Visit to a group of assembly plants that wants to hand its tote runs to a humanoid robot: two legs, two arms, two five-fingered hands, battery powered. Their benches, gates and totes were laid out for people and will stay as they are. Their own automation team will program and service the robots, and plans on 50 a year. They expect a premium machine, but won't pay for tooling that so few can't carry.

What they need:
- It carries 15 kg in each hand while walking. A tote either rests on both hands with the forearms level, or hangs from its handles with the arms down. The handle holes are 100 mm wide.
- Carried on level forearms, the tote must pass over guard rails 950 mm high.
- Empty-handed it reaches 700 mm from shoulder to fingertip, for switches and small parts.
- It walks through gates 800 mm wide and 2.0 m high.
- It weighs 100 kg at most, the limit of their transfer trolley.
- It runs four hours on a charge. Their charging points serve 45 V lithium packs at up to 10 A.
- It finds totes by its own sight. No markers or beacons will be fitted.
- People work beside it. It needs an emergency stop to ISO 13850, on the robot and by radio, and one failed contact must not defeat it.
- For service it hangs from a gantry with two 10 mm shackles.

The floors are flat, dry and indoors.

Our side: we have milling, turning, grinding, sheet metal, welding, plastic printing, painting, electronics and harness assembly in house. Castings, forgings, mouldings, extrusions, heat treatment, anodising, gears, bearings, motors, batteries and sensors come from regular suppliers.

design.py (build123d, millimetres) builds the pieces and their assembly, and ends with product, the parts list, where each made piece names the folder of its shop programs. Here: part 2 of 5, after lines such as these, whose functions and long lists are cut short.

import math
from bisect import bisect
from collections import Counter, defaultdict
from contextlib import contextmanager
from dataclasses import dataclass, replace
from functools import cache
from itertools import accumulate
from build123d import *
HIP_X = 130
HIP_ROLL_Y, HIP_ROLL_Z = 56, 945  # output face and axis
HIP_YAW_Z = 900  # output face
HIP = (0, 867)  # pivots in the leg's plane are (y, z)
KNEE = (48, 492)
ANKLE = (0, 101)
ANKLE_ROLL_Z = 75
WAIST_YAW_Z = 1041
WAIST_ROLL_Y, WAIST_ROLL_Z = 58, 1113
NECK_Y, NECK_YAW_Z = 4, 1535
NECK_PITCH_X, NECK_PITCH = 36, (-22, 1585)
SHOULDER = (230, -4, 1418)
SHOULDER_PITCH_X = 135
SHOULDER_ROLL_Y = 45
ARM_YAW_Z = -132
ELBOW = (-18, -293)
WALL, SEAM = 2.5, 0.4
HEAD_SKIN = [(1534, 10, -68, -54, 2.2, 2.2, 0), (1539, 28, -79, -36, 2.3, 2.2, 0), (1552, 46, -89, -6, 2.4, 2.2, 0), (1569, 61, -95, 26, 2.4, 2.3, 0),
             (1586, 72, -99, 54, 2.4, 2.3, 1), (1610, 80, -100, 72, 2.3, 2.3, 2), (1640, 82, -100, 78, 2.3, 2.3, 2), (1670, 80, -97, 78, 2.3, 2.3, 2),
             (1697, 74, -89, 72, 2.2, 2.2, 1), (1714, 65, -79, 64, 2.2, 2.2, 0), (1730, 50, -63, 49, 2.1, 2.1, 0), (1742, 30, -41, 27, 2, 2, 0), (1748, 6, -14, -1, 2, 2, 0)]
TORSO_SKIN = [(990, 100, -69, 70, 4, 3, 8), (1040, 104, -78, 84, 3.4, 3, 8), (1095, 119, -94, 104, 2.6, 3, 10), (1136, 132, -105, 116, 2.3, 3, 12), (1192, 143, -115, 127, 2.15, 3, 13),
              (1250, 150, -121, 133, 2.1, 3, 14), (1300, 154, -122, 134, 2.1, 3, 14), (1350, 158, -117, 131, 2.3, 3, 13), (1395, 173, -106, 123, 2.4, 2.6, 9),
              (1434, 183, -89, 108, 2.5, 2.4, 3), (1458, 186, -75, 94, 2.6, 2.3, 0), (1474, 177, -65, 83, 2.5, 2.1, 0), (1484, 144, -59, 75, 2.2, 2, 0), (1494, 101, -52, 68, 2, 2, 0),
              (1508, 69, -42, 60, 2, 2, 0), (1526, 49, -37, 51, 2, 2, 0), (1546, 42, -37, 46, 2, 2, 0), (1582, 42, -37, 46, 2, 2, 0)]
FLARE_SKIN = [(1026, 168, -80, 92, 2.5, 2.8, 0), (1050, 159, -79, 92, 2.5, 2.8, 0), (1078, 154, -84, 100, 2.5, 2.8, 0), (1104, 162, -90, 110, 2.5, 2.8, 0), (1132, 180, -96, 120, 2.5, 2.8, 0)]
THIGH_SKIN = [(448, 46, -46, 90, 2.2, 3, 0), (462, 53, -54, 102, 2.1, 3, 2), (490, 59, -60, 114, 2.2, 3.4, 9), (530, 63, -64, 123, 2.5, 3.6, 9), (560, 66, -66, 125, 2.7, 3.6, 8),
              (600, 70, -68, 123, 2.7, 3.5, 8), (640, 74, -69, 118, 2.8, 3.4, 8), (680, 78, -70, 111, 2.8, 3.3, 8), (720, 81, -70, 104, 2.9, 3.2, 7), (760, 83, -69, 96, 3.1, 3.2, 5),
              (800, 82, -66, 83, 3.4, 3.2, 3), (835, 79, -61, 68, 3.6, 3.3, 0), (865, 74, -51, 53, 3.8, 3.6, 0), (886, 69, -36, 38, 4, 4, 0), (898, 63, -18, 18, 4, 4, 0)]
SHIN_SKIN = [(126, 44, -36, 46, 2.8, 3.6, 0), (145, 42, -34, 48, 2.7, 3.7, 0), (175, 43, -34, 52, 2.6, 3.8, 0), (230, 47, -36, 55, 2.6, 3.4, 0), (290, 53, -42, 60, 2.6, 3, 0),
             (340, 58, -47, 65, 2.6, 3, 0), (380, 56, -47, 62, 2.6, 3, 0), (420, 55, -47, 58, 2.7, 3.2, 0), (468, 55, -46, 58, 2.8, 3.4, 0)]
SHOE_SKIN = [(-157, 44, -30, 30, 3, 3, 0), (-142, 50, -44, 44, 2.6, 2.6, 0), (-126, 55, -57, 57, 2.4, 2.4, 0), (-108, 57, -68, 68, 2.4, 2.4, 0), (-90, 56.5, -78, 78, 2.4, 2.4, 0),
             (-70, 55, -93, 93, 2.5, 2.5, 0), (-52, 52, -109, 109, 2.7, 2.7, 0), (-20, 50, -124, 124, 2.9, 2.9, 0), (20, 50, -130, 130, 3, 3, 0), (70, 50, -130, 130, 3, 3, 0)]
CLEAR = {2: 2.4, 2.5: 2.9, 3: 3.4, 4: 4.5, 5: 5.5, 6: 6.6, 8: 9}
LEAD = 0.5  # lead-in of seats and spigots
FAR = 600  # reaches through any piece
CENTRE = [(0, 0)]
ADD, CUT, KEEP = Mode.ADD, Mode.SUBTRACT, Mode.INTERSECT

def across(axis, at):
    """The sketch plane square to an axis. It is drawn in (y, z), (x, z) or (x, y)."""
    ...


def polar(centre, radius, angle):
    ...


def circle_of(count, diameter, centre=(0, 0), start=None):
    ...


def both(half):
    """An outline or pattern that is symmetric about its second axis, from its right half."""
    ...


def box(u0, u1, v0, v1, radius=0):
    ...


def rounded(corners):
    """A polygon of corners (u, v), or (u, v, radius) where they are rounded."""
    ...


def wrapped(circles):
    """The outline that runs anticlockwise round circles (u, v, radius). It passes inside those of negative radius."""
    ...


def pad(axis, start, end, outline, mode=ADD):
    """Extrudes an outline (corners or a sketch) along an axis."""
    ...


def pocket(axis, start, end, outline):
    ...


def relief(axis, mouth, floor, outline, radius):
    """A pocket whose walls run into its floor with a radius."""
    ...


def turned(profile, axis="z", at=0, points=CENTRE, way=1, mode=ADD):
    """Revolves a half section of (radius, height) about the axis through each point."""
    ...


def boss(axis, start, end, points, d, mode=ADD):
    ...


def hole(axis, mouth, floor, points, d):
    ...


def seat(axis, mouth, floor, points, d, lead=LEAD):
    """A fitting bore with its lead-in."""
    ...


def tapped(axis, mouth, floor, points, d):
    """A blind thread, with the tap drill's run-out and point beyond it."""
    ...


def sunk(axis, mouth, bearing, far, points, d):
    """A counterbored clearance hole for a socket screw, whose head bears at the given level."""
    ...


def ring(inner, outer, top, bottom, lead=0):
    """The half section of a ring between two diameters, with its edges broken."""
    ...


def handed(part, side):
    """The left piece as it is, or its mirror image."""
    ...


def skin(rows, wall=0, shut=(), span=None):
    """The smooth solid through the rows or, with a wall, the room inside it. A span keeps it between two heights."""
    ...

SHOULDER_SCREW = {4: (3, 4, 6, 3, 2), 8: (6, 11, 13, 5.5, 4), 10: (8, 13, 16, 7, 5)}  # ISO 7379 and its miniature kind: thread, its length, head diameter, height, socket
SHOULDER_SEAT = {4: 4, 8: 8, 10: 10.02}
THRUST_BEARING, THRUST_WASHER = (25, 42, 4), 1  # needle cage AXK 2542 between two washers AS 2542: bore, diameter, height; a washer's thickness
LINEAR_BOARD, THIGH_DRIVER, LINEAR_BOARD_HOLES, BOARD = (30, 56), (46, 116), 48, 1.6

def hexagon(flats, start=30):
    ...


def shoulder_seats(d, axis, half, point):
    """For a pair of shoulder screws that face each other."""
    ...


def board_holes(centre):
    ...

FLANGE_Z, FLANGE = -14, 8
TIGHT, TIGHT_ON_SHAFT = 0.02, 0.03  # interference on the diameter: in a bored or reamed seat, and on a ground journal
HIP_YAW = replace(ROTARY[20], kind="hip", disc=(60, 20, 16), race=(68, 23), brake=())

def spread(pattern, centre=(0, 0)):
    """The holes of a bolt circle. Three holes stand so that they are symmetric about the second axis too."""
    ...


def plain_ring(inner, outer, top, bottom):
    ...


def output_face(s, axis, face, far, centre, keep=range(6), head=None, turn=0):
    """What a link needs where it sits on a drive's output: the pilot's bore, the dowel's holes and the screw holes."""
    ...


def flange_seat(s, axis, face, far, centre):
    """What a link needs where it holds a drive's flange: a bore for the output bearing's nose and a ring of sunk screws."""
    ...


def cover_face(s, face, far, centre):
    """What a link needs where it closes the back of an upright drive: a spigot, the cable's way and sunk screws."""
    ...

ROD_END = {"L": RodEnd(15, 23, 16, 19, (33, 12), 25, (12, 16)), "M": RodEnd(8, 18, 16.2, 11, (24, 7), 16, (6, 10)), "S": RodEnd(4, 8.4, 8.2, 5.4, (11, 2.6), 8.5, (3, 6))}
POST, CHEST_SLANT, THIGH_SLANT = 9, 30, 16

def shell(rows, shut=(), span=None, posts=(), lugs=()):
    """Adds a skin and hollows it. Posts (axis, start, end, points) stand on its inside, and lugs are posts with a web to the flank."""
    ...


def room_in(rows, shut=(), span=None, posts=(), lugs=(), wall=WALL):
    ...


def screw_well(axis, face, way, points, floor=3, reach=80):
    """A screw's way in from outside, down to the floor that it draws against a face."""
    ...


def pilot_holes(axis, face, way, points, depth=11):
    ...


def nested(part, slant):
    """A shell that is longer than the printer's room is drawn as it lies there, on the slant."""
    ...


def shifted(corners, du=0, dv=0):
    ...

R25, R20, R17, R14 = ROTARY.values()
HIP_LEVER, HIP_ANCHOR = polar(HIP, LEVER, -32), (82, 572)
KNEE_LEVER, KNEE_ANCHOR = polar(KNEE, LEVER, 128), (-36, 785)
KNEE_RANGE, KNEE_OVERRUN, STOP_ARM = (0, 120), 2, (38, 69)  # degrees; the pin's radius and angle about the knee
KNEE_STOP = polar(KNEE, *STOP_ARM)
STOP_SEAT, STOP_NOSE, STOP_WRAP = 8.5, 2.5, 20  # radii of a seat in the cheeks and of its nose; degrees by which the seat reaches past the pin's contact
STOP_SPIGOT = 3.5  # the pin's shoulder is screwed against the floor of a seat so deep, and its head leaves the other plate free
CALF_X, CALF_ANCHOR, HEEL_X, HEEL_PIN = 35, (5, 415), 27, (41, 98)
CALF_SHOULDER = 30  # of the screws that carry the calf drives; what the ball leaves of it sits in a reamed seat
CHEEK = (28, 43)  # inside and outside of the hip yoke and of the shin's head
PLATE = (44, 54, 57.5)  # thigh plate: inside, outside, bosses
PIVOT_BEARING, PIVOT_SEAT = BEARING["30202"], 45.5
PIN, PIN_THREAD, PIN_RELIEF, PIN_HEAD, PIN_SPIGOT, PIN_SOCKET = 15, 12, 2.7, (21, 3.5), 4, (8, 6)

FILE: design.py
PINS = {"Pivot bolt": (PIVOT_BEARING[2] + PIVOT_SEAT - CHEEK[1] + PIN_SPIGOT - 0.8, 11), "Lever pin": (sum(CHEEK) - PIN_HEAD[1] + PIN_SPIGOT - 0.3, 11),
        "Anchor pin": (PLATE[0] + PLATE[1] + PIN_SPIGOT - 0.3, 9.5)}  # lengths of shank and thread
PIN_SHANK = PIN - 0.02  # hardened and ground
HUB, CHEEK_HUB = 23.5, 21  # radii round a pivot: of the thigh plates, and of the cheeks between them
THRUST_X = PLATE[0] - THRUST_BEARING[2]
TIE_BARS, TIE_BAR, TIE_FOOT = [(-8, 803), (-19, 560)], 12, (18, 14)  # diameter and length of the flared ends
THIGH_POCKET = 3
THIGH_BOARD = (12, 690)
THIGH_POSTS = [(97, 596), (58, 742)]  # on the plates' rear edges
THIGH_POST_X = 49
THIGH_LUGS, THIGH_SPLIT_Y = both([(68, 760), (64, 620)]), 66
KNEE_LUGS, KNEE_SEAM_Z = both([(20, -56)]), 543
CALF_NOTCH = box(-40, 40, KNEE[1], 559, 8)  # in the thigh's back, for the calf when the knee lies on its stop
ENCODER_SCREWS = 41
HIP_PAD, HIP_CUP = (46, 32), (99, 958, 28)  # back plate: front face, half width; the cup round the yaw drive: diameter, rim, half width of the gap in its front
HIP_FLAT = (16, 48.5, 906)  # on the bracket's neck: half width, face and top
YOKE_RADIUS, YOKE_FLAT, YOKE_ARCH = 48.5, 46, (888, 9)  # the grooved face on its front; top and corner radius of the window between the cheeks
DRUM, DRUM_TOP, DRUM_WAIST, DRUM_HEM = 117, 993, 927, 908  # below its waist a cone draws it in to the neck
BLADE, BLADE_WAIST = 9, 5  # half thicknesses of the shin's web; the waist lets the calf drives swing in
SHIN_FLANGE, SHIN_WEB_Z = (20, 30), (142, 446)  # the flange in front of the web: half widths at the web's lower and upper end; those ends
SHIN_CABLE_WAYS = both([(19, -12)])
SHIN_BOARD, SHIN_POSTS = (-4, 200), [(-24, 428), (-16, 158), (42, 432)]
ANKLE_CROSS, ANKLE_FORK = (26.9, 19.5), (28, 36)  # half lengths of the two barrels; inside and outside of the fork
ANKLE_BARREL, ANKLE_EAR, ANKLE_NECK = 24, 28, 33.5  # diameters of the cross's upper barrel and of the fork's round ears, which carry it on; outside of the ears' necks
ROLL_RING = 22  # radius of the lug in front of the roll barrel
FOOT_LUG, HEEL_POST = (20.6, 28.6), (14, 38)  # inside and outside of the lugs; half width and back of the post that carries the heel pin
SOLE, FOOT_PLATE_Z, FOOT_SENSOR_Z, FOOT_BASE_Z = 4, 12, 34, 43
SENSOR_SCREWS = both([(20, -10), (20, 10)])
FOOT_POSTS, TOE_POSTS, TOE_SEAM_Y = both([(36, -76), (33, 30)]), both([(28, -123)]), -106
FOOT_OUTLINE = both([(20, -153, 9), (53, -119, 55), (53, -66, 40), (43, -34, 40), (43, 58, 7)])
HEEL_STEP = [(64, 16), (45, 36, 14), (45, 150), (90, 150), (90, 16)]  # the heel block's back steps in
SHOE_MOUTH = [(-80, 106), (-54, 106, 4), (-46, 91, 20), (6, 58, 8), (80, 58), (80, 140), (-80, 140)]


def make_hip_bracket():
    """A cup, whose walls lead the leg's bending moment from the yaw drive's flange to the back plate."""
    (face, half), (diameter, rim, gap) = HIP_PAD, HIP_CUP
    floor, shelf = HIP_YAW_Z + 2, HIP_YAW_Z - FLANGE_Z
    with BuildPart() as bracket:
        pad("z", floor, rim, wrapped([(0, 0, diameter / 2), (half + 8.5, 42, -8.5), (half, HIP_ROLL_Y, 0), (-half, HIP_ROLL_Y, 0), (-half - 8.5, 42, -8.5)]))
        pad("y", face, HIP_ROLL_Y, wrapped([(half, shelf, 0), (0, HIP_ROLL_Z, half), (-half, shelf, 0)]))
        hole("z", rim, shelf, CENTRE, R20.flange + 1)
        pocket("z", rim, shelf + 1, box(-gap, gap, -diameter, 0))  # for the driver of the back plate's screws
        pocket("z", rim + 1, HIP_ROLL_Z, box(-16, 16, 0, face, 5.5))  # cable way
        pocket("z", floor, HIP_FLAT[2], box(-HIP_FLAT[0], HIP_FLAT[0], -diameter, -HIP_FLAT[1]))
        flange_seat(R20, "z", shelf, floor, (0, 0))
        output_face(R25, "y", HIP_ROLL_Y, gap, (0, HIP_ROLL_Z), head=face + 6)
    return bracket.part


def make_hip_drum():
    r, bore, lid, half = DRUM / 2, HIP_CUP[0] / 2 + 0.3, HIP_YAW_Z - HIP_YAW.rear_z, HIP_PAD[1] + 5
    with BuildPart() as drum:
        turned([(R20.tube / 2, DRUM_TOP), (r - 9, DRUM_TOP), (r, DRUM_TOP - 9), (r, DRUM_WAIST), (bore + 1, DRUM_HEM + 4), (bore + 1, DRUM_HEM), (bore, DRUM_HEM), (bore, HIP_CUP[1] + 1),
                (bore - 2, HIP_CUP[1] + 3), (bore - 2, lid), (R20.tube / 2, lid)])
        pocket("y", r + 1, 30, box(-half, half, HIP_YAW_Z - 10, lid, 6))
        pocket("y", r + 1, HIP_ROLL_Y, box(-r, r, HIP_YAW_Z, DRUM_TOP + 1))
        sunk("z", DRUM_TOP, lid + 2, lid, spread(R20.cover), 3)
    return drum.part


def pivot_cheeks(pivot, lever):
    """Bosses and holes for a pair of pivot bolts and for the lever's pin.

    A needle thrust bearing lies on each cheek, right behind the taper roller bearing's cup. So each side's thrust and preload close through the bolt, and don't bend the thigh plate."""
    inner, outer = CHEEK
    for side in (1, -1):
        hole("x", side * outer, side * THRUST_X, [pivot], THRUST_BEARING[1] + 2)
        boss("x", side * THRUST_X, side * PLATE[0], [pivot], THRUST_BEARING[0] - 0.06)
        boss("x", side * PLATE[0], side * PIVOT_SEAT, [pivot], PIN_HEAD[0])
        seat("x", side * PIVOT_SEAT, side * (outer - PIN_SPIGOT), [pivot], PIN)
        hole("x", side * outer, side * inner, [pivot], PIN_THREAD)
    hole("x", outer, outer - PIN_HEAD[1], [lever], PIN_HEAD[0] + 1)
    hole("x", outer, -inner - PIN_SPIGOT, [lever], PIN)
    hole("x", -inner, -outer, [lever], PIN_THREAD)


def make_hip_yoke():
    """A round neck with an arched window, whose cheeks sweep back to the pivots."""
    (inner, outer), (arch, corner) = CHEEK, YOKE_ARCH
    under, r = HIP_YAW_Z - 10, YOKE_RADIUS
    with BuildPart() as yoke:
        pad("x", -outer, outer, wrapped([(-r - 1, HIP_YAW_Z, 0), (11 - r, 886, 12), (-37, 857, -12), (*HIP, CHEEK_HUB), (*HIP_LEVER, 14), (41, 872, -9), (r + 1, arch, 0), (r + 1, HIP_YAW_Z, 0)]))
        pocket("z", HIP_YAW_Z, HIP[1] + 3, outside_of(r, FAR))
        pocket("z", HIP_YAW_Z, HIP[1] - CHEEK_HUB, outside_of(r, 0))
        pocket("y", -FAR, FAR, box(-inner, inner, 800, arch, corner))
        pocket("z", HIP[1], HIP_YAW_Z, box(-inner, inner, -FAR, -YOKE_FLAT))
        pocket("y", -YOKE_FLAT, 1.5 - YOKE_FLAT, box(-13, 13, under + 3, under + 6.4, 1.6))
        output_face(R20, "z", HIP_YAW_Z, arch - corner, (0, 0), head=under)
        pivot_cheeks(HIP, HIP_LEVER)
    return yoke.part


def outside_of(radius, back):
    with BuildSketch() as rest:
        add(rounded(box(-FAR, FAR, -FAR, back)))
        Circle(radius, mode=CUT)
    return rest.sketch


def make_thigh_plate(side):
    """The plate on the pins' head side ("A", toward +x) or on their thread side ("B")."""
    inner, outer, top = (x * (1 if side == "A" else -1) for x in PLATE)
    way, anchors = math.copysign(1, inner), [HIP_ANCHOR, KNEE_ANCHOR]
    low, high = THIGH_POSTS
    with BuildPart() as plate:
        pad("x", inner, outer, wrapped([(*HIP, HUB), (-52, 837, -30), (*KNEE_ANCHOR, 15), (*TIE_BARS[1], 9), (*KNEE, HUB), (*HIP_ANCHOR, 15), (low[0] - 8, low[1] + 12, 8),
                                        (high[0] + 8, high[1] - 20, -8), (high[0] - 8, high[1] + 14, 8)]))
        for window in ([(-31, 764, 6), (-30, 735, 6), (44, 735, 6), (23, 812, 6)], [(-22, 645, 6), (-16, 575, 6), (34, 645, 6)], [(6, 566, 6), (44, 522, 6), (62, 600, 9), (58, 640, 6)],
                       [(-28, 722, 6), (-23, 658, 6), (-2, 658, 6), (-2, 722, 6)], [(26, 722, 6), (26, 658, 6), (62, 658, 6), (42, 722, 6)]):
            pocket("x", inner, outer, window)
        pocket("x", inner, inner + way * THIGH_POCKET, [(-17, 838, 5.2), (-24, 816, 5.2), (20, 822, 5.2), (19, 838, 5.2)])  # ribs frame the face that shows in the window
        boss("x", outer, top, [HIP, KNEE], 2 * HUB - 1)
        boss("x", outer, top, anchors, 29)
        boss("x", outer, top, board_holes(THIGH_BOARD), 7)
        seat("x", top, way * PIVOT_SEAT, [HIP, KNEE], PIVOT_BEARING[1] - TIGHT)
        hole("x", top, inner, [HIP, KNEE], PIVOT_BEARING[1] - 5)
        if side == "A":
            hole("x", top, outer, anchors, PIN_HEAD[0] + 1)
            hole("x", top, inner, [*anchors, KNEE_STOP], PIN)
        else:
            boss("x", outer, top, [KNEE_STOP], PIN_HEAD[0])
            seat("x", inner, inner - PIN_SPIGOT, anchors, PIN)
            seat("x", inner, inner - STOP_SPIGOT, [KNEE_STOP], PIN)
            hole("x", top, inner, [*anchors, KNEE_STOP], PIN_THREAD)
        sunk("x", outer, inner + way * 4, inner, TIE_BARS, 6)
        hole("x", top, inner, board_holes(THIGH_BOARD), 3)
        tapped("x", top, top - way * 7, [p for c in (HIP, KNEE) for p in circle_of(2, ENCODER_SCREWS, c, 90)], 2.5)
        for y, z in THIGH_POSTS:
            tapped("y", y, y - 8, [(way * THIGH_POST_X, z)], 3)
    return plate.part


def headed_pin(shank, thread):
    """A pin that hangs below its head and ends in a thread."""
    r, (head, height) = PIN_SHANK / 2, PIN_HEAD
    with BuildPart() as pin:
        turned([(0, height), (head / 2 - LEAD, height), (head / 2, height - LEAD), (head / 2, 0), (r, 0), (r, LEAD - shank), (r - LEAD, -shank), (PIN_THREAD / 2 - 1.2, -shank),
                (PIN_THREAD / 2 - 1.2, -shank - PIN_RELIEF), (PIN_THREAD / 2, -shank - PIN_RELIEF), (PIN_THREAD / 2, 1 - shank - thread), (PIN_THREAD / 2 - 1, -shank - thread), (0, -shank - thread)])
        pocket("z", height, height - PIN_SOCKET[1], hexagon(PIN_SOCKET[0], 0))
        hole("z", height, height - PIN_SOCKET[1] - 1.5, CENTRE, PIN_SOCKET[0] - 0.1)
    return pin.part


def make_pivot_bolt():
    return headed_pin(*PINS["Pivot bolt"])


def make_lever_pin():
    return headed_pin(*PINS["Lever pin"])


def make_anchor_pin():
    return headed_pin(*PINS["Anchor pin"])


def pin_sleeve(outer):
    with BuildPart() as sleeve:
        turned(ring(PIN + 0.1, 20, outer, ROD_END["L"].width / 2, 0.3))
    return sleeve.part


def make_lever_sleeve():
    return pin_sleeve(CHEEK[0])


def make_anchor_sleeve():
    return pin_sleeve(PLATE[0])


def make_tie_bar():
    half, r, (foot, flare) = PLATE[0], TIE_BAR / 2, TIE_FOOT
    end = [(r, half - flare), (foot / 2, half - 2), (foot / 2, half - LEAD), (foot / 2 - LEAD, half)]
    with BuildPart() as bar:
        turned([(0, -half), *((u, -v) for u, v in end[::-1]), *end, (0, half)])
        for way in (1, -1):
            tapped("z", way * half, way * (half - 14), CENTRE, 6)
    return bar.part


def make_thermal_pad():
    """It leads the heat of the thigh's driver into the plate, and is drawn as it is squeezed."""
    with BuildPart() as gap_pad:
        pad("z", 0, PLATE[2] - PLATE[1], box(-13, 13, -18, 18))
    return gap_pad.part


def make_pivot_encoder():
    with BuildPart() as encoder:
        turned([(12, 0), (HUB, 0), (HUB, 2.5), (15, 2.5), (15, 16), (0, 16), (0, 7), (12, 7)])
        hole("z", 2.5, 0, circle_of(2, ENCODER_SCREWS, start=90), CLEAR[2.5])
    return encoder.part


def make_pivot_magnet():
    with BuildPart() as magnet:
        boss("z", 0, 2, CENTRE, 14)
    return magnet.part


def make_encoder_cap():
    with BuildPart() as cap:
        turned([(15.05, 5.5), (HUB, 5.5), (HUB - 0.5, 18, 12), (21, 27), (18, 27), (17.5, 23), (0, 23), (0, 16), (15.05, 16)])
    return cap.part


def stop_seat(bend, way):
    """The circles of the seat in which the stop pin lies when the knee is so bent, and of its nose. The pin comes anticlockwise (way 1) or clockwise."""
    radius, angle = STOP_ARM[0], STOP_ARM[1] - bend
    centre = polar(polar(KNEE, radius, angle), STOP_SEAT - PIN / 2, angle - way * 90)
    return (*centre, -STOP_SEAT), (*polar(centre, STOP_SEAT + STOP_NOSE + 0.05, angle + way * (90 - STOP_WRAP)), STOP_NOSE)


def make_shin_frame():
    """A T in section: the web stands between the calf drives, and the flange in front of them takes the side loads."""
    inner, outer = CHEEK
    low, high = ANKLE_FORK
    (narrow, wide), (bottom, top) = SHIN_FLANGE, SHIN_WEB_Z
    anchor, ear = CALF_X - ROD_END["M"].width / 2, ANKLE_EAR / 2
    straight, folded = stop_seat(KNEE_RANGE[0] - KNEE_OVERRUN, 1), stop_seat(KNEE_RANGE[1] + KNEE_OVERRUN, -1)
    with BuildPart() as frame:
        pad("x", -outer, outer, wrapped([(*KNEE, CHEEK_HUB), *straight, *((KNEE_LEVER[0] + y, KNEE_LEVER[1] + 14, 0) for y in (7.5, -7.5)), (*KNEE_LEVER, 14), (-12, 482, -12), (-27, 442, 10),
                                         (-20, 152, 7), (-25, 119, -12), (*ANKLE, ear - 2), (24, 134, -12), (10, 250, 20), (46, 410, -12), (*SHIN_POSTS[2], 6), (56.5, 442, -8.5),
                                         *folded[::-1]]))
        pad("y", -FAR, FAR, both([(ANKLE_NECK, 80), (ANKLE_NECK, 120, 12), (narrow, bottom - 8, 9.5), (wide, top - 2, 9.5), (outer, 468, 10), (outer, 545)]), KEEP)
        for side in (1, -1):
            pocket("x", side * outer, side * BLADE, [(-21, bottom, 5.5), (70, bottom), (70, top), (-29.5, top, 6), (-29.5, 420, 30), (-21, 232, 30)])
            pocket("x", side * BLADE, side * BLADE_WAIST, [(-19, 240, 6), (70, 240), (70, 398), (-26, 398, 6)])
        pocket("y", -FAR, FAR, both([(inner, 560), (inner, 480, 9.5), (14, 464, 9.5)]))
        pocket("y", -FAR, FAR, box(-low, low, 60, 117, 5.5))  # the foot's cable is tied round the bridge over it
        for side in (1, -1):
            turned([(0, 0), (ear, 0), (ear, high - low - 1.5), (ear - 1.5, high - low), (0, high - low)], "x", side * low, [ANKLE], side)
        pocket("x", -FAR, FAR, box(-ear, ear, 60, ANKLE[1] - ear + 0.8))  # a flat under each ear, for the tab that holds it on the mill
        for window in ([(-16, 392, 6), (-14, 335, 6), (22, 335, 6), (24, 392, 6)], [(-14, 323, 6), (-13, 250, 6), (19, 250, 6), (21, 323, 6)]):
            pocket("x", -BLADE, BLADE, window)
        boss("x", -anchor, anchor, [CALF_ANCHOR], 20)
        boss("x", -BLADE - 3, BLADE + 3, board_holes(SHIN_BOARD), 7)
        pivot_cheeks(KNEE, KNEE_LEVER)
        hole("x", -anchor, anchor, [CALF_ANCHOR], SHOULDER_SCREW[8][0])
        for side in (1, -1):
            seat("x", side * anchor, side * (anchor + ROD_END["M"].width - CALF_SHOULDER - 0.6), [CALF_ANCHOR], SHOULDER_SEAT[8], 0.3)
            tapped("x", side * (BLADE + 3), side * (BLADE - 3), board_holes(SHIN_BOARD), 3)
        hole("x", -BLADE, BLADE, SHIN_POSTS, CLEAR[3])
        hole("z", KNEE[1], top, SHIN_CABLE_WAYS, 10)
        hole("x", -high, high, [ANKLE], 12)
    return frame.part


def make_ankle_cross():
    across_, fore = ANKLE_CROSS
    with BuildPart() as cross:
        boss("y", -fore, fore, [(0, ANKLE_ROLL_Z)], 20)
        boss("x", -across_, across_, [ANKLE], ANKLE_BARREL)
        pad("z", ANKLE_ROLL_Z, ANKLE[1], box(-10, 10, -ANKLE_BARREL / 2, ANKLE_BARREL / 2))
        hole("x", -across_, across_, [ANKLE], 8)
        hole("y", -fore, fore, [(0, ANKLE_ROLL_Z)], 8)
        shoulder_seats(10, "x", across_, ANKLE)
        shoulder_seats(10, "y", fore, (0, ANKLE_ROLL_Z))
    return cross.part


def make_foot_bracket():
    inner, outer = FOOT_LUG
    half, (post, back) = HEEL_X - ROD_END["M"].width / 2, HEEL_POST
    with BuildPart() as bracket:
        pad("z", FOOT_SENSOR_Z, FOOT_BASE_Z, box(-27, 27, -outer, back))
        pad("y", -inner, -outer, wrapped([(12, FOOT_BASE_Z, 0), (17.5, 51, -5.5), (0, ANKLE_ROLL_Z, ROLL_RING), (-17.5, 51, -5.5), (-12, FOOT_BASE_Z, 0)]))
        pad("x", -post, post, wrapped([(inner, FOOT_BASE_Z, 0), (back, FOOT_BASE_Z, 0), (*HEEL_PIN, 8), (inner + 6, 94, 6)]))
        boss("x", -half, half, [HEEL_PIN], 16)
        hole("x", -half, half, [HEEL_PIN], SHOULDER_SEAT[8])
        hole("y", -outer, outer, [(0, ANKLE_ROLL_Z)], 12)
        hole("y", outer, FAR, [(0, ANKLE_ROLL_Z)], SHOULDER_SCREW[10][2] + 1)
        hole("z", FOOT_BASE_Z, FOOT_SENSOR_Z, SENSOR_SCREWS, CLEAR[5])
    return bracket.part


def make_foot_sensor():
    with BuildPart() as sensor:
        boss("z", FOOT_PLATE_Z, FOOT_SENSOR_Z, CENTRE, 58)
        hole("z", FOOT_PLATE_Z, FOOT_SENSOR_Z, SENSOR_SCREWS, 5)
    return sensor.part


def footprint(inset):
    with BuildSketch() as outline:
        add(rounded(FOOT_OUTLINE))
        offset(amount=-inset)
    return outline.sketch


def make_foot_plate():
    with BuildPart() as plate:
        pad("z", SOLE, FOOT_PLATE_Z, footprint(WALL + 0.5))
        for side in (1, -1):
            pocket("z", FOOT_PLATE_Z, SOLE + 3, [(side * x, y, 5.5) for x, y in ((4, -143), (17, -143), (20, -113), (42, -109), (42, -86), (26, -86), (26, -48), (4, -48))])
        sunk("z", SOLE, SOLE + 5.2, FOOT_PLATE_Z, SENSOR_SCREWS, 5)
        sunk("z", SOLE, FOOT_PLATE_Z - 4, FOOT_PLATE_Z, FOOT_POSTS + TOE_POSTS, 3)
    return plate.part


def make_sole():
    with BuildPart() as sole:
        pad("z", 0, SOLE, footprint(0.5))
        hole("z", 0, SOLE, FOOT_POSTS + TOE_POSTS, 6)  # for the driver
        hole("z", 0, SOLE, SENSOR_SCREWS, 9)
    return sole.part


def last(wall):
    """The shoe's outside or, with a wall, the room in it: an upright wall all round, under a vault that rises from the toe to the instep."""
    with BuildPart() as form:
        pad("z", SOLE + SEAM - wall, 140, footprint(wall) if wall else FOOT_OUTLINE)
        add(skin(SHOE_SKIN, wall).moved(Rot(-90, 0, 0)), mode=KEEP)
        if not wall:
            vault = [edge for face in form.faces().filter_by(GeomType.BSPLINE) for edge in face.edges()]
            fillet([edge for edge in vault if vault.count(edge) == 1], 4)
        pocket("x", -FAR, FAR, shifted(HEEL_STEP, -wall, -wall / 2))
    return form.part


@cache
def shoe():
    with BuildPart() as room:
        add(last(WALL))
        for x, y in FOOT_POSTS + TOE_POSTS:
            pocket("z", FOOT_PLATE_Z, FOOT_PLATE_Z + 14, wrapped([(x, y, POST / 2), (x + math.copysign(40, x), y, POST / 2)]))
    with BuildPart() as cover:
        add(last(0))
        add(room.part, mode=CUT)
        pocket("x", -FAR, FAR, SHOE_MOUTH)
        pilot_holes("z", FOOT_PLATE_Z, 1, FOOT_POSTS + TOE_POSTS)
    return cover.part


def make_foot_cover():
    with BuildPart() as cover:
        add(shoe())
        pocket("y", TOE_SEAM_Y + 0.75, -FAR, box(-80, 80, 0, 130))
    return cover.part


def make_toe_cap():
    with BuildPart() as cap:
        add(shoe())
        pocket("y", TOE_SEAM_Y - 0.75, FAR, box(-80, 80, 0, 130))
    return cap.part


THIGH_FRONT = [(-90, 420), (THIGH_SPLIT_Y, 420), (THIGH_SPLIT_Y, 790, 60), (30, 845, 40), (30, 874, 20), (14, 900), (14, 920), (-90, 920)]
THIGH_WINDOW, WINDOW_BEVEL = (57, 794), (4, 1.6)  # half width and lower edge; width and depth
KNEE_FRONT = [(-90, 556), (30, 498), (30, 420), (-90, 420)]

@cache
def thigh():
    half, sill = THIGH_WINDOW
    posts = [("y", max(y, THIGH_SPLIT_Y + 1), 140, both([(THIGH_POST_X, z)])) for y, z in THIGH_POSTS] + [("z", KNEE_SEAM_Z - 15, KNEE_SEAM_Z + 4, KNEE_LUGS)]
    with BuildPart() as cover:
        shell(THIGH_SKIN, ("top",), posts=posts, lugs=[("y", THIGH_SPLIT_Y - 16, THIGH_SPLIT_Y + 40, THIGH_LUGS)])
        pad("z", KNEE_SEAM_Z - 15, KNEE_SEAM_Z + 4, box(-24, 24, -62.5, -56))
        pocket("y", -FAR, FAR, box(-half, half, sill, 950, 16))
        front = min(cover.faces().filter_by(GeomType.BSPLINE), key=lambda face: face.bounding_box().min.Y)
        chamfer([edge for edge in front.edges() if abs(edge.center().X) < half + 0.1 and sill - 1 < edge.center().Z < HIP[1]], *WINDOW_BEVEL, reference=front)
        pocket("x", -FAR, FAR, [(-60, 440), (140, 440), (140, 562), (KNEE[0] - 7, KNEE[1] + 12), (24, 494, 10), (-22, 460, 40), (-60, 451)])
        hole("x", -FAR, FAR, [KNEE], 2 * HUB + 3)
    return cover.part


@cache
def thigh_front():
    with BuildPart() as cover:
        add(thigh())
        pad("x", -FAR, FAR, THIGH_FRONT, KEEP)
        pocket("x", -FAR, FAR, shifted(KNEE_FRONT, 1.5))
        pilot_holes("y", THIGH_SPLIT_Y, -1, THIGH_LUGS)
        hole("z", KNEE_SEAM_Z - 1, KNEE_SEAM_Z + 5, KNEE_LUGS, CLEAR[3])
        hole("z", KNEE_SEAM_Z - 10, KNEE_SEAM_Z, KNEE_LUGS, 6.6)
        hole("x", 0, -FAR, [HIP], 2 * HUB + 1)
    return cover.part


def make_thigh_front_shell(side):
    return nested(handed(thigh_front(), side), THIGH_SLANT)


def make_thigh_rear_shell():
    with BuildPart() as cover:
        add(thigh())
        pocket("x", -FAR, FAR, THIGH_FRONT)
        pocket("y", THIGH_SPLIT_Y, FAR, CALF_NOTCH)
        screw_well("y", THIGH_SPLIT_Y, 1, THIGH_LUGS)
        boss("y", THIGH_POSTS[1][0], THIGH_SPLIT_Y + 3, both([(THIGH_POST_X, THIGH_POSTS[1][1])]), POST + 0.5)
        for y, z in THIGH_POSTS:
            screw_well("y", y, 1, both([(THIGH_POST_X, z)]))
    return cover.part


def make_knee_cap():
    with BuildPart() as cap:
        add(thigh())
        pad("x", -FAR, FAR, shifted(KNEE_FRONT, -1.5, -1.5), KEEP)
        boss("z", KNEE_SEAM_Z - 10, KNEE_SEAM_Z, KNEE_LUGS, 6)
        pilot_holes("z", KNEE_SEAM_Z, -1, KNEE_LUGS)
        pocket("y", -FAR, -50, box(-8, 8, 476, 478.5, 1))
    return cap.part


@cache
def shin():
    with BuildPart() as cover:
        shell(SHIN_SKIN, posts=[("x", side * BLADE, side * 70, SHIN_POSTS) for side in (1, -1)])
        pocket("x", -FAR, FAR, [(-60, 444), (-20, 446, 40), (24, 464, 12), (42, 450, 20), (70, 438), (70, 480), (-60, 480)])
        pocket("x", -FAR, FAR, [(-60, 120), (-12, 120), (-34, 133, 10), (-60, 133)])
        pocket("x", -FAR, FAR, [(8, 120), (70, 120), (70, 184), (26, 176, 10), (22, 140, 14)])
        for side in (1, -1):
            pocket("x", side * 16, side * 80, [(-10, 184, 6), (16, 190, 10), (48, 272, 20), (42, 402, 8), (-19, 386, 8), (-17, 268, 20)])
    return cover.part


@cache
def shin_half(way):
    with BuildPart() as half:
        add(shin())
        pocket("x", way * SEAM / 2, -way * FAR, box(-80, 80, 100, 500))
        if way > 0:
            pilot_holes("x", BLADE, 1, SHIN_POSTS, 14)
        else:
            screw_well("x", -BLADE, -1, SHIN_POSTS)
    return half.part


def make_shin_outer_shell(side):
    return handed(shin_half(1), side)


def make_shin_inner_shell(side):
    return handed(shin_half(-1), side)


# ================================================================ pelvis and waist
PELVIS_Y = (HIP_ROLL_Y + 2, HIP_ROLL_Y - FLANGE_Z)  # front and back of the plate
PELVIS_DISC = 58
SADDLE_SCREWS = both([(51, 990), (51, 1016)])
GUARD_SCREWS, GUARD_Y = both([(54, 957)]), -20
IMU, IMU_SCREWS = (0, 990), both([(17, 990)])
WAIST_BASE = 10  # under the screws' heads
WAIST_CRADLE = (60, 48, 1072)  # radius about the roll axis, half width and top
CORNER_FILLET = 4  # inside the brackets that carry the trunk and the arms
WAIST_RING_Y = (WAIST_ROLL_Y + FLANGE_Z, WAIST_ROLL_Y - 2)


def make_pelvis_plate():
    front, back = PELVIS_Y
    top = WAIST_YAW_Z - 2
    with BuildPart() as plate:
        pad("y", front, back, wrapped([(HIP_X, HIP_ROLL_Z, PELVIS_DISC), (112, 1046, -40), (44, top - 14, 14), (-44, top - 14, 14), (-112, 1046, -40), (-HIP_X, HIP_ROLL_Z, PELVIS_DISC),
                                       (-83, 856, -40), (-30, 910, 30), (30, 910, 30), (83, 856, -40)]))
        for side in (1, -1):
            flange_seat(R25, "y", back, front, (side * HIP_X, HIP_ROLL_Z))
            pocket("y", front, back - 4, [(side * x, z, 3.5) for x, z in ((2.5, 902), (20, 902), (62, 924), (62, 942), (2.5, 942))])
        hole("y", front, back, SADDLE_SCREWS, CLEAR[6])
        hole("y", front, back, GUARD_SCREWS, CLEAR[3])
        hole("y", front, back, IMU_SCREWS, 3)
        hole("y", front, back, both([(14, 920)]), 16)  # cable ways
    return plate.part


def make_waist_saddle():
    shelf, top, back = WAIST_YAW_Z + FLANGE_Z, WAIST_YAW_Z - 2, PELVIS_Y[0]
    with BuildPart() as saddle:
        pad("z", 982, top, wrapped([(0, 0, 58), (58, back, 0), (-58, back, 0)]))
        pocket("x", -FAR, FAR, box(-70, 30, 970, shelf))
        pocket("z", 970, shelf, wrapped([(0, 0, 56), (36, 80, 0), (-36, 80, 0)]))
        flange_seat(R25, "z", shelf, top, (0, 0))
        tapped("y", back, back - 11, SADDLE_SCREWS, 6)
    return saddle.part


def make_waist_guard():
    z, back = GUARD_SCREWS[0][1], PELVIS_Y[0]
    with BuildPart() as guard:
        turned(ring(101, 105, 1000, 936))
        pocket("y", GUARD_Y + 8, FAR, box(-80, 80, 900, 1020))
        boss("y", GUARD_Y, back, GUARD_SCREWS, 8)
        hole("y", GUARD_Y, GUARD_Y + 8, GUARD_SCREWS, 4.5)
        pilot_holes("y", back, -1, GUARD_SCREWS)
        hole("y", GUARD_Y, -60, GUARD_SCREWS, 8)
    return guard.part


def make_inertial_sensor():
    back = PELVIS_Y[1]
    with BuildPart() as sensor:
        pad("y", back, back + 4, box(-21, 21, IMU[1] - 12, IMU[1] + 12, 3))
        pad("y", back, back + 16, box(-12, 12, IMU[1] - 12, IMU[1] + 12, 2))
        hole("y", back, back + 4, IMU_SCREWS, CLEAR[3])
    return sensor.part


def cradle(axis_z, radius, top, face):
    """Hollows a bracket's foot round the drive that lies over it. The flanks that stay are its gussets, and run into the upright's face with a fillet."""
    brow = CORNER_FILLET / 2
    x, wide, sky = math.sqrt((radius + brow + 0.05) ** 2 - (axis_z - top + brow) ** 2), radius + 30, axis_z + radius + 30
    relief("y", -radius, face, wrapped([(-wide, top + 6, 6), (-x, top - brow, -brow), (0, axis_z, radius), (x, top - brow, -brow), (wide, top + 6, 6), (wide, sky, 6), (-wide, sky, 6)]), CORNER_FILLET)


def make_waist_bracket():
    (front, back), (radius, half, top) = WAIST_RING_Y, WAIST_CRADLE
    with BuildPart() as bracket:
        pad("y", -radius, back, wrapped([(half, WAIST_YAW_Z, 0), (0, WAIST_ROLL_Z, 58), (-half, WAIST_YAW_Z, 0)]))
        pad("z", WAIST_YAW_Z, WAIST_ROLL_Z + radius, wrapped([(0, 0, R25.disc[0] / 2), (radius, front - 8, 0), (radius, back, 0), (-radius, back, 0), (-radius, front - 8, 0)]), KEEP)
        cradle(WAIST_ROLL_Z, radius, top, front)
        output_face(R25, "z", WAIST_YAW_Z, top, (0, 0), head=WAIST_YAW_Z + WAIST_BASE)
        flange_seat(R25, "y", front, back, (0, WAIST_ROLL_Z))
    return bracket.part


# ================================================================ torso frame and electrics
SPINE_Y = (WAIST_ROLL_Y, WAIST_ROLL_Y + 10)
SIDE_X = (SHOULDER_PITCH_X + FLANGE_Z, SHOULDER_PITCH_X - 2)
PITCH_TURN = 90  # the shoulder pitch drives are turned so that their cable ports face front and back
DECK_Z, DECK_FRONT = (1356, 1366), -52
NECK_DECK_Z = NECK_YAW_Z + R14.rear_z
SIDE_SCREWS = both([(sum(SIDE_X) / 2, z) for z in (1368, 1388, 1422)])
DECK_SIDE_SCREWS = [(y, sum(DECK_Z) / 2) for y in (-32, 30)]
DECK_EDGE_SCREWS = both([(84, sum(DECK_Z) / 2)])
NECK_DECK_SCREWS = both([(20, sum(SPINE_Y) / 2)])
BATTERY, BATTERY_SCREWS = (95, 1180, 1354), both([(82, 1198), (82, 1336)])  # half width, bottom, top
BATTERY_FRONT_SCREWS = both([(82, 1198)])
COMPUTER, COMPUTER_SCREWS = (66, 1205, 1345, 38), both([(58, 1213), (58, 1337)])  # half width, bottom, top, depth
FANS, FAN = [(0, 1243), (0, 1307)], (60, 15, 50)  # size, depth, hole spacing
BACK_POSTS = both([(106, 1230), (104, 1404)])
FLARE_SCREWS = [(88, 1092), (106, 1104)]
CHEST_PLATE_Y = DECK_FRONT - 4
CAMERA = Pos(0, -107, 1307) * Rot(25, 0, 0)  # the middle of its face; tilted so, it sees the hands' work, and the floor from 0.95 m ahead
CAMERA_DEPTH, CAMERA_SEAT, CAMERA_SCREWS, CAMERA_POSTS = 25, 4, both([(22.5, 0)]), both([(8, 1306)])
SCOOP, CAMERA_WINDOW = (54, 1277, 1318, -123), (44, 9)  # half width, bottom, top and face of the mouth in the chest; half sizes of the window at its end
POWER_BOARD, POWER_BOARD_Z, POWER_BOARD_LIFT = (150, 84), 1238, 6
POWER_BOARD_HOLES = both([(60, -31), (60, 31)])
POWER_INLET = (58.75, 15.5, 13.5)  # the two terminals on that board, plus on the right and minus on the left: place and height
INLET_PITCH, INLET_HOLE = 2.54, 1.45  # each stands on five rows of five press-fit pins
INLET_PINS = [(i * INLET_PITCH, j * INLET_PITCH) for i in range(-2, 3) for j in range(-2, 3)]
HOIST_X, HOIST_LUG, HOIST_EYE, HOIST_SCREW_Z = 82, 10, (130, 1412), (1384, 1414)  # place, thickness, the eye for a 10 mm shackle, screws
HOIST_SCREWS = both([(HOIST_X, z) for z in HOIST_SCREW_Z])
RADIO, RADIO_SCREWS = (45, 95, 1150, 1184, 18), [(40.5, 1167), (99.5, 1167)]  # sides, bottom, top, depth
CONTACTOR_SCREWS = both([(27, -22)])
STOP_BUTTON, STOP_Y = (0, 1398), 116
PANEL = {"Stop button": (STOP_BUTTON, 37), "Power button": ((52, 1392), 24), "Charge socket": ((-52, 1392), 24)}  # place, diameter of the recess
VENTS = (*range(1150, 1186, 12), *range(1220, 1340, 12))
TORSO_SPLIT_Y, TORSO_LUGS = 24, both([(133, 1180), (146, 1320)])
COLLAR_POSTS = both([(10, 1446)])


def fan_screws(centre):
    return [(centre[0] + k * FAN[2] / 2, centre[1] + k * FAN[2] / 2) for k in (1, -1)]


def make_spine_plate():
    front, back = SPINE_Y
    top = NECK_DECK_Z - 8
    with BuildPart() as plate:
        pad("y", front, back, both([(34, 1076, 20), (46, 1083, 20), (114, 1083, 8), (116, 1240, 60), (SIDE_X[1], 1356, 20), (SIDE_X[1], 1436, 6), (52, 1436, 9), (32, top, 4)]))
        for side in (1, -1):
            for window in ([(74, 1248), (100, 1248), (118, 1344), (96, 1344), (94, 1320), (74, 1320)], [(28, 1376), (68, 1376), (68, 1422), (28, 1422)]):
                pocket("y", front, back, [(side * x, z, 6) for x, z in window])
        output_face(R25, "y", front, back, (0, WAIST_ROLL_Z))
        hole("y", front, back, SIDE_SCREWS + DECK_EDGE_SCREWS, CLEAR[5])
        hole("y", front, back, BATTERY_SCREWS + HOIST_SCREWS, CLEAR[6])
        hole("y", front, back, COMPUTER_SCREWS, 4)
        hole("y", front, back, BACK_POSTS + COLLAR_POSTS + RADIO_SCREWS + both(FLARE_SCREWS), 3)
        tapped("z", top, top - 11, NECK_DECK_SCREWS, 5)
    return plate.part


def make_shoulder_plate(side):
    inner, outer = SIDE_X
    centre, back = SHOULDER[1:], SPINE_Y[0]
    with BuildPart() as plate:
        pad("x", inner, outer, wrapped([(-34, DECK_Z[0] + 5, 8), (back, DECK_Z[0] - 3, 0), (back, 1436, 0), (*centre, R25.flange / 2 + 1)]))
        flange_seat(R25, "x", inner, outer, centre)
        sunk("x", outer, inner + 6, inner, DECK_SIDE_SCREWS, 5)
        tapped("y", back, back - 11, [p for p in SIDE_SCREWS if p[0] > 0], 5)
    return handed(plate.part, side)


def make_deck_plate():
    low, high = DECK_Z
    half, back = SIDE_X[0], SPINE_Y[0]
    with BuildPart() as plate:
        pad("z", low, high, both([(100, DECK_FRONT, 10), (half, -40), (half, back)]))
        for side in (1, -1):
            pocket("z", low, high, box(side * 46, side * 100, -32, 38, 8))
            pocket("z", high, SHOULDER[2] - R25.flange / 2 - 1, box(side * 90, side * (half + 10), SHOULDER[1] - 21, SHOULDER[1] + 21))  # for the shoulder drive's flange
            tapped("x", side * half, side * (half - 11), DECK_SIDE_SCREWS, 5)
        pocket("z", low, high, box(-32, 32, 8, 44, 8))
        hole("z", low, high, CONTACTOR_SCREWS, 4)
        tapped("y", back, back - 11, DECK_EDGE_SCREWS, 5)
        tapped("y", DECK_FRONT, DECK_FRONT + 11, DECK_EDGE_SCREWS, 5)
    return plate.part


def make_neck_deck():
    low = NECK_DECK_Z - 8
    with BuildPart() as deck:
        pad("z", low, NECK_DECK_Z, wrapped([(0, NECK_Y, 33), (22, SPINE_Y[1] - 4, 4), (-22, SPINE_Y[1] - 4, 4)]))
        cover_face(R14, NECK_DECK_Z, low, (0, NECK_Y))
        hole("z", low, NECK_DECK_Z, NECK_DECK_SCREWS, CLEAR[5])
    return deck.part


def make_chest_plate():
    with BuildPart() as plate:
        pad("y", CHEST_PLATE_Y, DECK_FRONT, box(-92, 92, 1188, DECK_Z[1] + 3, 6))
        pocket("y", CHEST_PLATE_Y, DECK_FRONT, box(-68, 68, 1322, 1352, 8))
        pocket("y", CHEST_PLATE_Y, DECK_FRONT, box(-48, 48, 1204, 1288, 8))
        hole("y", CHEST_PLATE_Y, DECK_FRONT, DECK_EDGE_SCREWS, CLEAR[5])
        hole("y", CHEST_PLATE_Y, DECK_FRONT, BATTERY_FRONT_SCREWS, CLEAR[6])
        hole("y", CHEST_PLATE_Y, DECK_FRONT, CAMERA_POSTS, CLEAR[3])
        hole("y", CHEST_PLATE_Y, DECK_FRONT, shifted(POWER_BOARD_HOLES, 0, POWER_BOARD_Z), 3)
    return plate.part


def make_battery():
    half, bottom, top = BATTERY
    with BuildPart() as pack:
        pad("z", bottom, top, box(-half, half, DECK_FRONT, SPINE_Y[0], 5))
        pocket("y", DECK_FRONT, DECK_FRONT + 5, box(-68, 68, bottom + 10, top - 20, 6))
        hole("y", SPINE_Y[0], SPINE_Y[0] - 14, BATTERY_SCREWS, 6)
        hole("y", DECK_FRONT, DECK_FRONT + 14, BATTERY_FRONT_SCREWS, 6)
    return pack.part


def make_computer():
    half, bottom, top, depth = COMPUTER
    back = SPINE_Y[1]
    with BuildPart() as computer:
        pad("y", back, back + 6, box(-half, half, bottom, top, 5))
        pad("y", back, back + depth, box(-half + 16, half - 16, bottom, top, 3))
        for k in range(-4, 5):  # fins of the heat sink
            pocket("y", back + depth, back + 20, box(k * 4.5 - 1.5, k * 4.5 + 1.5, bottom, top))
        hole("y", back, back + 6, COMPUTER_SCREWS, CLEAR[4])
        hole("y", back + depth, back + depth - 8, [p for c in FANS for p in fan_screws(c)], 4)
    return computer.part


def make_fan():
    size, depth, _ = FAN
    with BuildPart() as fan:
        pad("z", 0, depth, box(-size / 2, size / 2, -size / 2, size / 2, 4))
        turned(ring(26, size - 3, depth, 2), mode=CUT)
        for k in range(4):
            hole("z", 0, 2, circle_of(1, 42, start=90 * k), 14)
        hole("z", 0, depth, circle_of(4, FAN[2] * math.sqrt(2)), CLEAR[4])
    return fan.part


def make_depth_camera():
    with BuildPart() as camera:
        pad("y", 0, CAMERA_DEPTH, box(-45, 45, -12.5, 12.5, 12))
        hole("y", 0, 1, [(x, 0) for x in (-32, -16, 33)], 7)
        pocket("y", 0, 1, box(8, 24, -4, 4, 1))
        hole("y", CAMERA_DEPTH, CAMERA_DEPTH - 8, CAMERA_SCREWS, 3)
    return camera.part


def make_camera_bracket():
    back = CAMERA_DEPTH + CAMERA_SEAT
    with BuildPart() as tilted:
        pad("y", CAMERA_DEPTH, back, box(-29, 29, -10, 10, 4))
        hole("y", CAMERA_DEPTH, back, CAMERA_SCREWS, CLEAR[3])
    low, high = (tuple((CAMERA * Pos(0, back - 1, z)).position)[1:] for z in (-9, 9))
    with BuildPart() as bracket:
        add(tilted.part.moved(CAMERA))
        pad("x", -14, 14, [low, (CHEST_PLATE_Y, 1294), (CHEST_PLATE_Y, 1321), high])
        pilot_holes("y", CHEST_PLATE_Y, -1, CAMERA_POSTS)
    return bracket.part


def make_hoist_lug():
    """The robot is started, tested and parked hanging from a gantry by these two."""
    back, (low, high) = SPINE_Y[1], HOIST_SCREW_Z
    with BuildPart() as lug:
        pad("x", -HOIST_LUG / 2, HOIST_LUG / 2, wrapped([(back, low - 10, 0), (back + 20, low - 2, 8), (*HOIST_EYE, 14), (back, HOIST_EYE[1] + 14, 0)]))
        hole("x", -HOIST_LUG, HOIST_LUG, [HOIST_EYE], 14)
        tapped("y", back, back + 15, [(0, low), (0, high)], 6)
    return lug.part


def make_radio_stop():
    left, right, bottom, top, depth = RADIO
    back = SPINE_Y[1]
    with BuildPart() as receiver:
        pad("y", back, back + 3, box(left - 9, right + 9, bottom + 9, top - 9, 3))
        pad("y", back, back + depth, box(left, right, bottom, top, 3))
        hole("y", back, back + 3, RADIO_SCREWS, CLEAR[3])
    return receiver.part


def make_power_board():
    with BuildPart() as board:
        pad("z", 0, BOARD, box(-POWER_BOARD[0] / 2, POWER_BOARD[0] / 2, -POWER_BOARD[1] / 2, POWER_BOARD[1] / 2, 3))
        hole("z", 0, BOARD, POWER_BOARD_HOLES, 3.2)
        hole("z", 0, BOARD, both([(POWER_INLET[0] + u, POWER_INLET[1] + v) for u, v in INLET_PINS]), INLET_HOLE)
    return board.part


def make_contactor():
    floor, y = DECK_Z[1], CONTACTOR_SCREWS[0][1]
    with BuildPart() as contactor:
        pad("z", floor, floor + 4, box(-33, 33, y - 8, y + 8, 6))
        boss("z", floor, floor + 50, [(0, y)], 40)
        boss("z", floor + 50, floor + 58, both([(9, y)]), 6)
        hole("z", floor, floor + 4, CONTACTOR_SCREWS, CLEAR[4])
    return contactor.part


def make_stop_button():
    """It stands on the panel's face, at z = 0."""
    with BuildPart() as button:
        turned([(0, -30), (8, -30), (8, 0), (11, 0), (11, 5), (7, 5), (7, 11), (15, 11), (15, 17, 4), (0, 19)])
    return button.part


def make_power_button():
    with BuildPart() as button:
        turned([(0, -30), (8, -30), (8, 0), (9, 0), (9, 1), (8, 2), (6, 2), (6, 1.5), (0, 1.5)])
    return button.part


def make_charge_socket():
    with BuildPart() as socket:
        turned([(0, -30), (8, -30), (8, 0), (10, 0), (10, 2), (6.5, 2), (6.5, -8), (0, -8)])
        hole("z", -8, -16, circle_of(4, 7), 1.6)
    return socket.part


def make_panel_nut():
    return plain_ring(16, 22, -3, -8)


# ================================================================ torso covers
COLLAR_EDGE = both([(94, 1434, 8), (110, 1382, 60), (130, 1352, 24), (200, 1344), (200, 1600)])
THROAT = [(-51.6, 1494), (-42.6, 1508), (-39.6, 1517), (-38.1, 1526), (-38, 1536), (-38, 1546)]  # the crease down the front of the neck
COLLAR_X, COLLAR_TOP, COLLAR_BORE = 160, 1546, 102  # its square ends at the shoulders; the neck's seam; the way for the shoulders' brackets
WAIST_ARCH = both([(56, 996, 18), (59, 1046, 50), (104, 1104, 70), (150, 1124), (200, 1124), (200, 1600)])


def scoop(wall):
    """The funnel from the mouth in the chest to the camera's window or, with a wall, its outside."""
    (half, bottom, top, face), (width, height) = SCOOP, CAMERA_WINDOW
    mouth = rounded(box(-half - wall, half + wall, bottom - wall, top + wall, 20 + wall)).moved(Location(across("y", face)))
    end = rounded(box(-width - wall - 1, width + wall + 1, -height - wall - 1, height + wall + 1, height + wall)).moved(CAMERA * Location(across("y", wall - WALL - 0.5)))
    return Solid.make_loft([mouth.wire(), end.wire()], ruled=True)


@cache
def trunk():
    with BuildPart() as room:
        add(room_in(TORSO_SKIN, (), (990, 1445), [("y", SPINE_Y[1], 150, BACK_POSTS)], [("y", TORSO_SPLIT_Y - 16, TORSO_SPLIT_Y + 16, TORSO_LUGS)]))
        add(scoop(WALL), mode=CUT)
        pocket("y", -FAR, -62, box(-54, 54, 997, 1048, 20))
        for place, recess in PANEL.values():
            hole("y", STOP_Y - 3, FAR, [place], recess + 2 * WALL)
    with BuildPart() as cover:
        add(skin(TORSO_SKIN, span=(990, 1445)))
        add(room.part, mode=CUT)
        pad("y", -FAR, FAR, WAIST_ARCH, KEEP)
        pocket("y", -FAR, FAR, shifted(COLLAR_EDGE, 0, -SEAM))
    return cover.part


def make_chest_shell():
    width, height = CAMERA_WINDOW
    with BuildPart() as cover:
        add(trunk())
        pocket("x", -FAR, FAR, [(TORSO_SPLIT_Y, 1500), (TORSO_SPLIT_Y, 1075), (-52, 1060), (-52, 980), (200, 980), (200, 1500)])
        add(scoop(0), mode=CUT)
        extrude(rounded(box(-width, width, -height, height, height - 0.5)).moved(CAMERA * Location(across("y", 0))), amount=WALL + 1, mode=CUT)
        pocket("y", -FAR, -65, box(-51, 51, 1000, 1045, 17))
        pilot_holes("y", TORSO_SPLIT_Y, -1, TORSO_LUGS)
    return nested(cover.part, CHEST_SLANT)


def vents():
    with BuildSketch() as slots:
        with Locations([(0, z) for z in VENTS]):
            SlotOverall(60, 5)
    return slots.sketch


def make_back_cover():
    with BuildPart() as cover:
        add(trunk())
        pocket("x", -FAR, FAR, [(TORSO_SPLIT_Y, 1500), (TORSO_SPLIT_Y, 1070), (200, 1070), (200, 980), (-200, 980), (-200, 1500)])
        pocket("x", -FAR, FAR, box(SPINE_Y[0] - 4, 80, 1060, 1124, 4))
        screw_well("y", TORSO_SPLIT_Y, 1, TORSO_LUGS, reach=120)
        screw_well("y", SPINE_Y[1], 1, BACK_POSTS)
        pocket("y", 100, 150, vents())
        for side in (1, -1):
            pocket("y", SPINE_Y[1], 150, box(side * (HOIST_X - HOIST_LUG / 2 - 1), side * (HOIST_X + HOIST_LUG / 2 + 1), HOIST_SCREW_Z[0], HOIST_EYE[1] + 15, 1))
        for place, recess in PANEL.values():
            hole("y", STOP_Y, FAR, [place], recess)
            hole("y", STOP_Y - 5, FAR, [place], 16.2)
    return cover.part


@cache
def flare():
    back = SPINE_Y[1]
    with BuildPart() as room:
        add(skin(FLARE_SKIN, WALL))
        pocket("y", back, back + 5, [(80, 1084, 3), (170, 1084), (170, 1098), (112, 1110, 3), (100, 1110, 3), (80, 1096, 3)])
    with BuildPart() as cover:
        add(skin(FLARE_SKIN))
        add(room.part, mode=CUT)
        pocket("y", -FAR, 0, [(-200, 1000), (74, 1000), (72, 1058, 40), (108, 1101, 60), (146, 1126, 40), (200, 1104), (200, 1140), (-200, 1140)])
        pocket("y", 0, FAR, [(-200, 1000), (78, 1000), (78, 1110), (146, 1126, 40), (200, 1104), (200, 1140), (-200, 1140)])
        pocket("y", -FAR, FAR, [(60, 1020), (200, 1020), (200, 1042), (124, 1046, 80), (84, 1027, 10), (60, 1040)])
        pocket("y", back + 5, FAR, box(0, 200, 1000, 1140))
        pocket("x", 0, FAR, [(30, 1020), (80, 1020), (80, 1054), (54, 1054, 20), (30, 1040)])  # clears the pelvis when the waist leans
        pocket("x", 0, 126, box(back, back + 6, 1040, 1083))  # blunts the rear edge
        hole("y", back, back + 5, FLARE_SCREWS, CLEAR[3])
    return cover.part


def make_waist_flare(side):
    return handed(flare(), side)


def make_collar():
    with BuildPart() as room:
        add(room_in(TORSO_SKIN, span=(1335, 1582), posts=[("y", SPINE_Y[1], 150, COLLAR_POSTS)]))
        pad("y", -200, 200, box(WALL - COLLAR_X, COLLAR_X - WALL, 1300, 1600), KEEP)
    with BuildPart() as collar:
        add(skin(TORSO_SKIN, span=(1335, 1582)))
        add(room.part, mode=CUT)
        add(Solid.make_loft([rounded([(0, y), (6, y + 2), (0, y + 2.4), (-6, y + 2)]).moved(Location(across("z", z))).wire() for y, z in THROAT]))
        pad("y", -200, 200, COLLAR_EDGE, KEEP)
        pad("y", -200, 200, box(-COLLAR_X, COLLAR_X, 1300, COLLAR_TOP - SEAM), KEEP)
        for side in (1, -1):
            hole("x", side * (SIDE_X[1] + 1), side * 200, [SHOULDER[1:]], COLLAR_BORE)
        screw_well("y", SPINE_Y[1], 1, COLLAR_POSTS)
    return collar.part


# ================================================================ neck and head
NECK_BASE = 7
NECK_LAND, NECK_SCREWS = NECK_Y + 14, [(28, 1552), (28, 1561)]  # the bracket's rear edge, and the sleeve's screws in it
NECK_RADIUS, HEAD_HUB = 42, 19
NAPE = 1594  # the head's rear rim, which clears the neck when it looks up
HEAD_BAR_Y, HEAD_SCREWS = 12, [(-28, 1656), (38, 1656), (40, 1626)]
VISOR_LUGS, VISOR_LUG_Y = both([(73, 1656)]), 0
VISOR = [(-120, 1520), (-62, 1520), (-52, 1560, 60), (-30, 1594, 90), (VISOR_LUG_Y, 1640, 60), (VISOR_LUG_Y, 1674, 60), (34, 1760), (-120, 1760)]
LIGHT = (45, 1636, 1640)  # half width, bottom, top
LIGHT_RIB, LED_HEIGHT = (20, -98.5, -92), 2  # half width, front and back of the rib that leads the light in


def make_neck_bracket():
    """It holds the pitch axis in front of the yaw axis, so that the chin drops past the throat in a nod."""
    inner, outer, top = NECK_PITCH_X + FLANGE_Z, NECK_PITCH_X - 2, NECK_YAW_Z + NECK_BASE
    y, z = NECK_PITCH
    with BuildPart() as bracket:
        pad("z", NECK_YAW_Z, top, wrapped([(0, NECK_Y, 20), (17.5, NECK_Y - 19.5, -5.5), (outer, NECK_Y - 14, 0), (outer, NECK_LAND, 0), (17.5, NECK_Y + 19.5, -5.5)]))
        pad("x", inner, outer, wrapped([(NECK_LAND, top, 0), (NECK_LAND - 10, 1580, 10), (y, z, 36), (NECK_Y - 19.5, top + 1, -5.5), (NECK_Y - 14, top, 0)]))
        output_face(R14, "z", NECK_YAW_Z, top, (0, NECK_Y))
        flange_seat(R14, "x", inner, outer, NECK_PITCH)
        tapped("y", NECK_LAND, NECK_LAND - 8, NECK_SCREWS, 3)
    return bracket.part


def make_neck_sleeve():
    """It carries the neck on from the collar up into the head, and turns with it. Under the chin it is open."""
    def plan(r):
        return both([(r, -60), (r, NECK_Y + r, r - 0.5)])

    y, z = NECK_PITCH
    with BuildPart() as room:
        pad("z", COLLAR_TOP, NAPE + 4, plan(NECK_RADIUS - WALL))
        pocket("y", NECK_LAND, FAR, wrapped([(*p, POST / 2) for p in NECK_SCREWS]))
    with BuildPart() as sleeve:
        pad("z", COLLAR_TOP + SEAM, NAPE + 2, plan(NECK_RADIUS))
        add(room.part, mode=CUT)
        pad("x", -FAR, FAR, [(-24, COLLAR_TOP), (60, COLLAR_TOP), (60, NAPE + 2), (36, NAPE + 2, 6), (y + 14, z - HEAD_HUB - 4, 12), (-28, z - HEAD_HUB - 4, 5)], KEEP)
        screw_well("y", NECK_LAND, 1, NECK_SCREWS)
    return sleeve.part


def make_head_frame():
    inner, outer = NECK_PITCH_X, NECK_PITCH_X + 8
    y, z = NECK_PITCH
    with BuildPart() as frame:
        pad("y", -50, 20, [(inner, z - 22), (outer, z - 22), (outer, 1662, 6), (-34, 1662), (-34, 1650), (inner, 1650, 6.5)])
        pad("x", -FAR, FAR, wrapped([(y, z, HEAD_HUB), (HEAD_BAR_Y - 10, 1618, 10), (HEAD_BAR_Y, 1670, 0), (-8, 1670, 0), (-18, 1636, -10)]), KEEP)
        output_face(R14, "x", inner, outer, NECK_PITCH)
        tapped("y", HEAD_BAR_Y, HEAD_BAR_Y - 8, HEAD_SCREWS, 3)
    return frame.part


@cache
def skull():
    with BuildPart() as cover:
        shell(HEAD_SKIN, ("top", "bottom"), posts=[("y", HEAD_BAR_Y, 100, HEAD_SCREWS)], lugs=[("y", VISOR_LUG_Y - 16, VISOR_LUG_Y + 16, VISOR_LUGS)])
    return cover.part


def light_slot(play):
    return box(-LIGHT[0] - play, LIGHT[0] + play, LIGHT[1] - play, LIGHT[2] + play, 1.5 + play)


def make_visor():
    with BuildPart() as visor:
        add(skull())
        pad("x", -FAR, FAR, VISOR, KEEP)
        pocket("z", 1520, 1548, wrapped([(0, -32, 40), (0, 0, 40)]))  # under the chin, for the throat in a nod
        pilot_holes("y", VISOR_LUG_Y, -1, VISOR_LUGS)
        pocket("y", -FAR, -40, light_slot(0.05))
    return visor.part


def make_light_strip():
    with BuildPart() as strip:
        add(skull())
        pad("y", -FAR, -40, light_slot(0), KEEP)
        pad("y", *LIGHT_RIB[1:], box(-LIGHT_RIB[0], LIGHT_RIB[0], *LIGHT[1:]))
    return strip.part


def make_led_bar():
    with BuildPart() as bar:
        pad("y", LIGHT_RIB[2], LIGHT_RIB[2] + LED_HEIGHT, box(-LIGHT_RIB[0], LIGHT_RIB[0], *LIGHT[1:]))
    return bar.part


def make_head_shell():
    with BuildPart() as cover:
        add(skull())
        pocket("x", -FAR, FAR, VISOR)
        pocket("z", 1520, NAPE, box(-47, 47, -80, 100))
        screw_well("y", HEAD_BAR_Y, 1, HEAD_SCREWS)
        screw_well("y", VISOR_LUG_Y, 1, VISOR_LUGS)
    return cover.part


# ================================================================ arms
# Pieces are drawn about the shoulder's centre, for the left arm hanging straight down.
PITCH_FACE = SHOULDER_PITCH_X - SHOULDER[0]
PITCH_BOSS, PITCH_BASE, PITCH_NECK = 62, (-72, -60), 24  # the bracket's boss; where its neck starts and ends; the neck's half height
RING, RING_HUB = (100, 26), 10  # the cowl's round root: diameter, and how far it clears the bracket's neck; length of its hub
CHEEK_Y, CAP_EDGE = (-51, 51), -47  # the cowl and the roll drive lie between the cap's cheeks; the cheeks' inner edge
ROLL_RING_Y = (SHOULDER_ROLL_Y + FLANGE_Z, SHOULDER_ROLL_Y - 2)
HANGER_Y, HANGER_Z = SHOULDER_ROLL_Y + 11, ARM_YAW_Z - R17.rear_z
HANGER_CRADLE, HANGER_GRIP = (48, 38, -38), 6  # radius about the roll axis, half width and top; under the screws' heads
SHOULDER_POSTS, SHOULDER_LUGS, SHOULDER_SPLIT_Y = both([(16, -50)]), both([(42.5, -80)]), 14
ARM_LEG, ARM_PLATE, ARM_BACK_Y = (23.1, 31.6), 6, 30
TRUNNION, ELBOW_LEVER = (16, -152), polar(ELBOW, 30, 50)
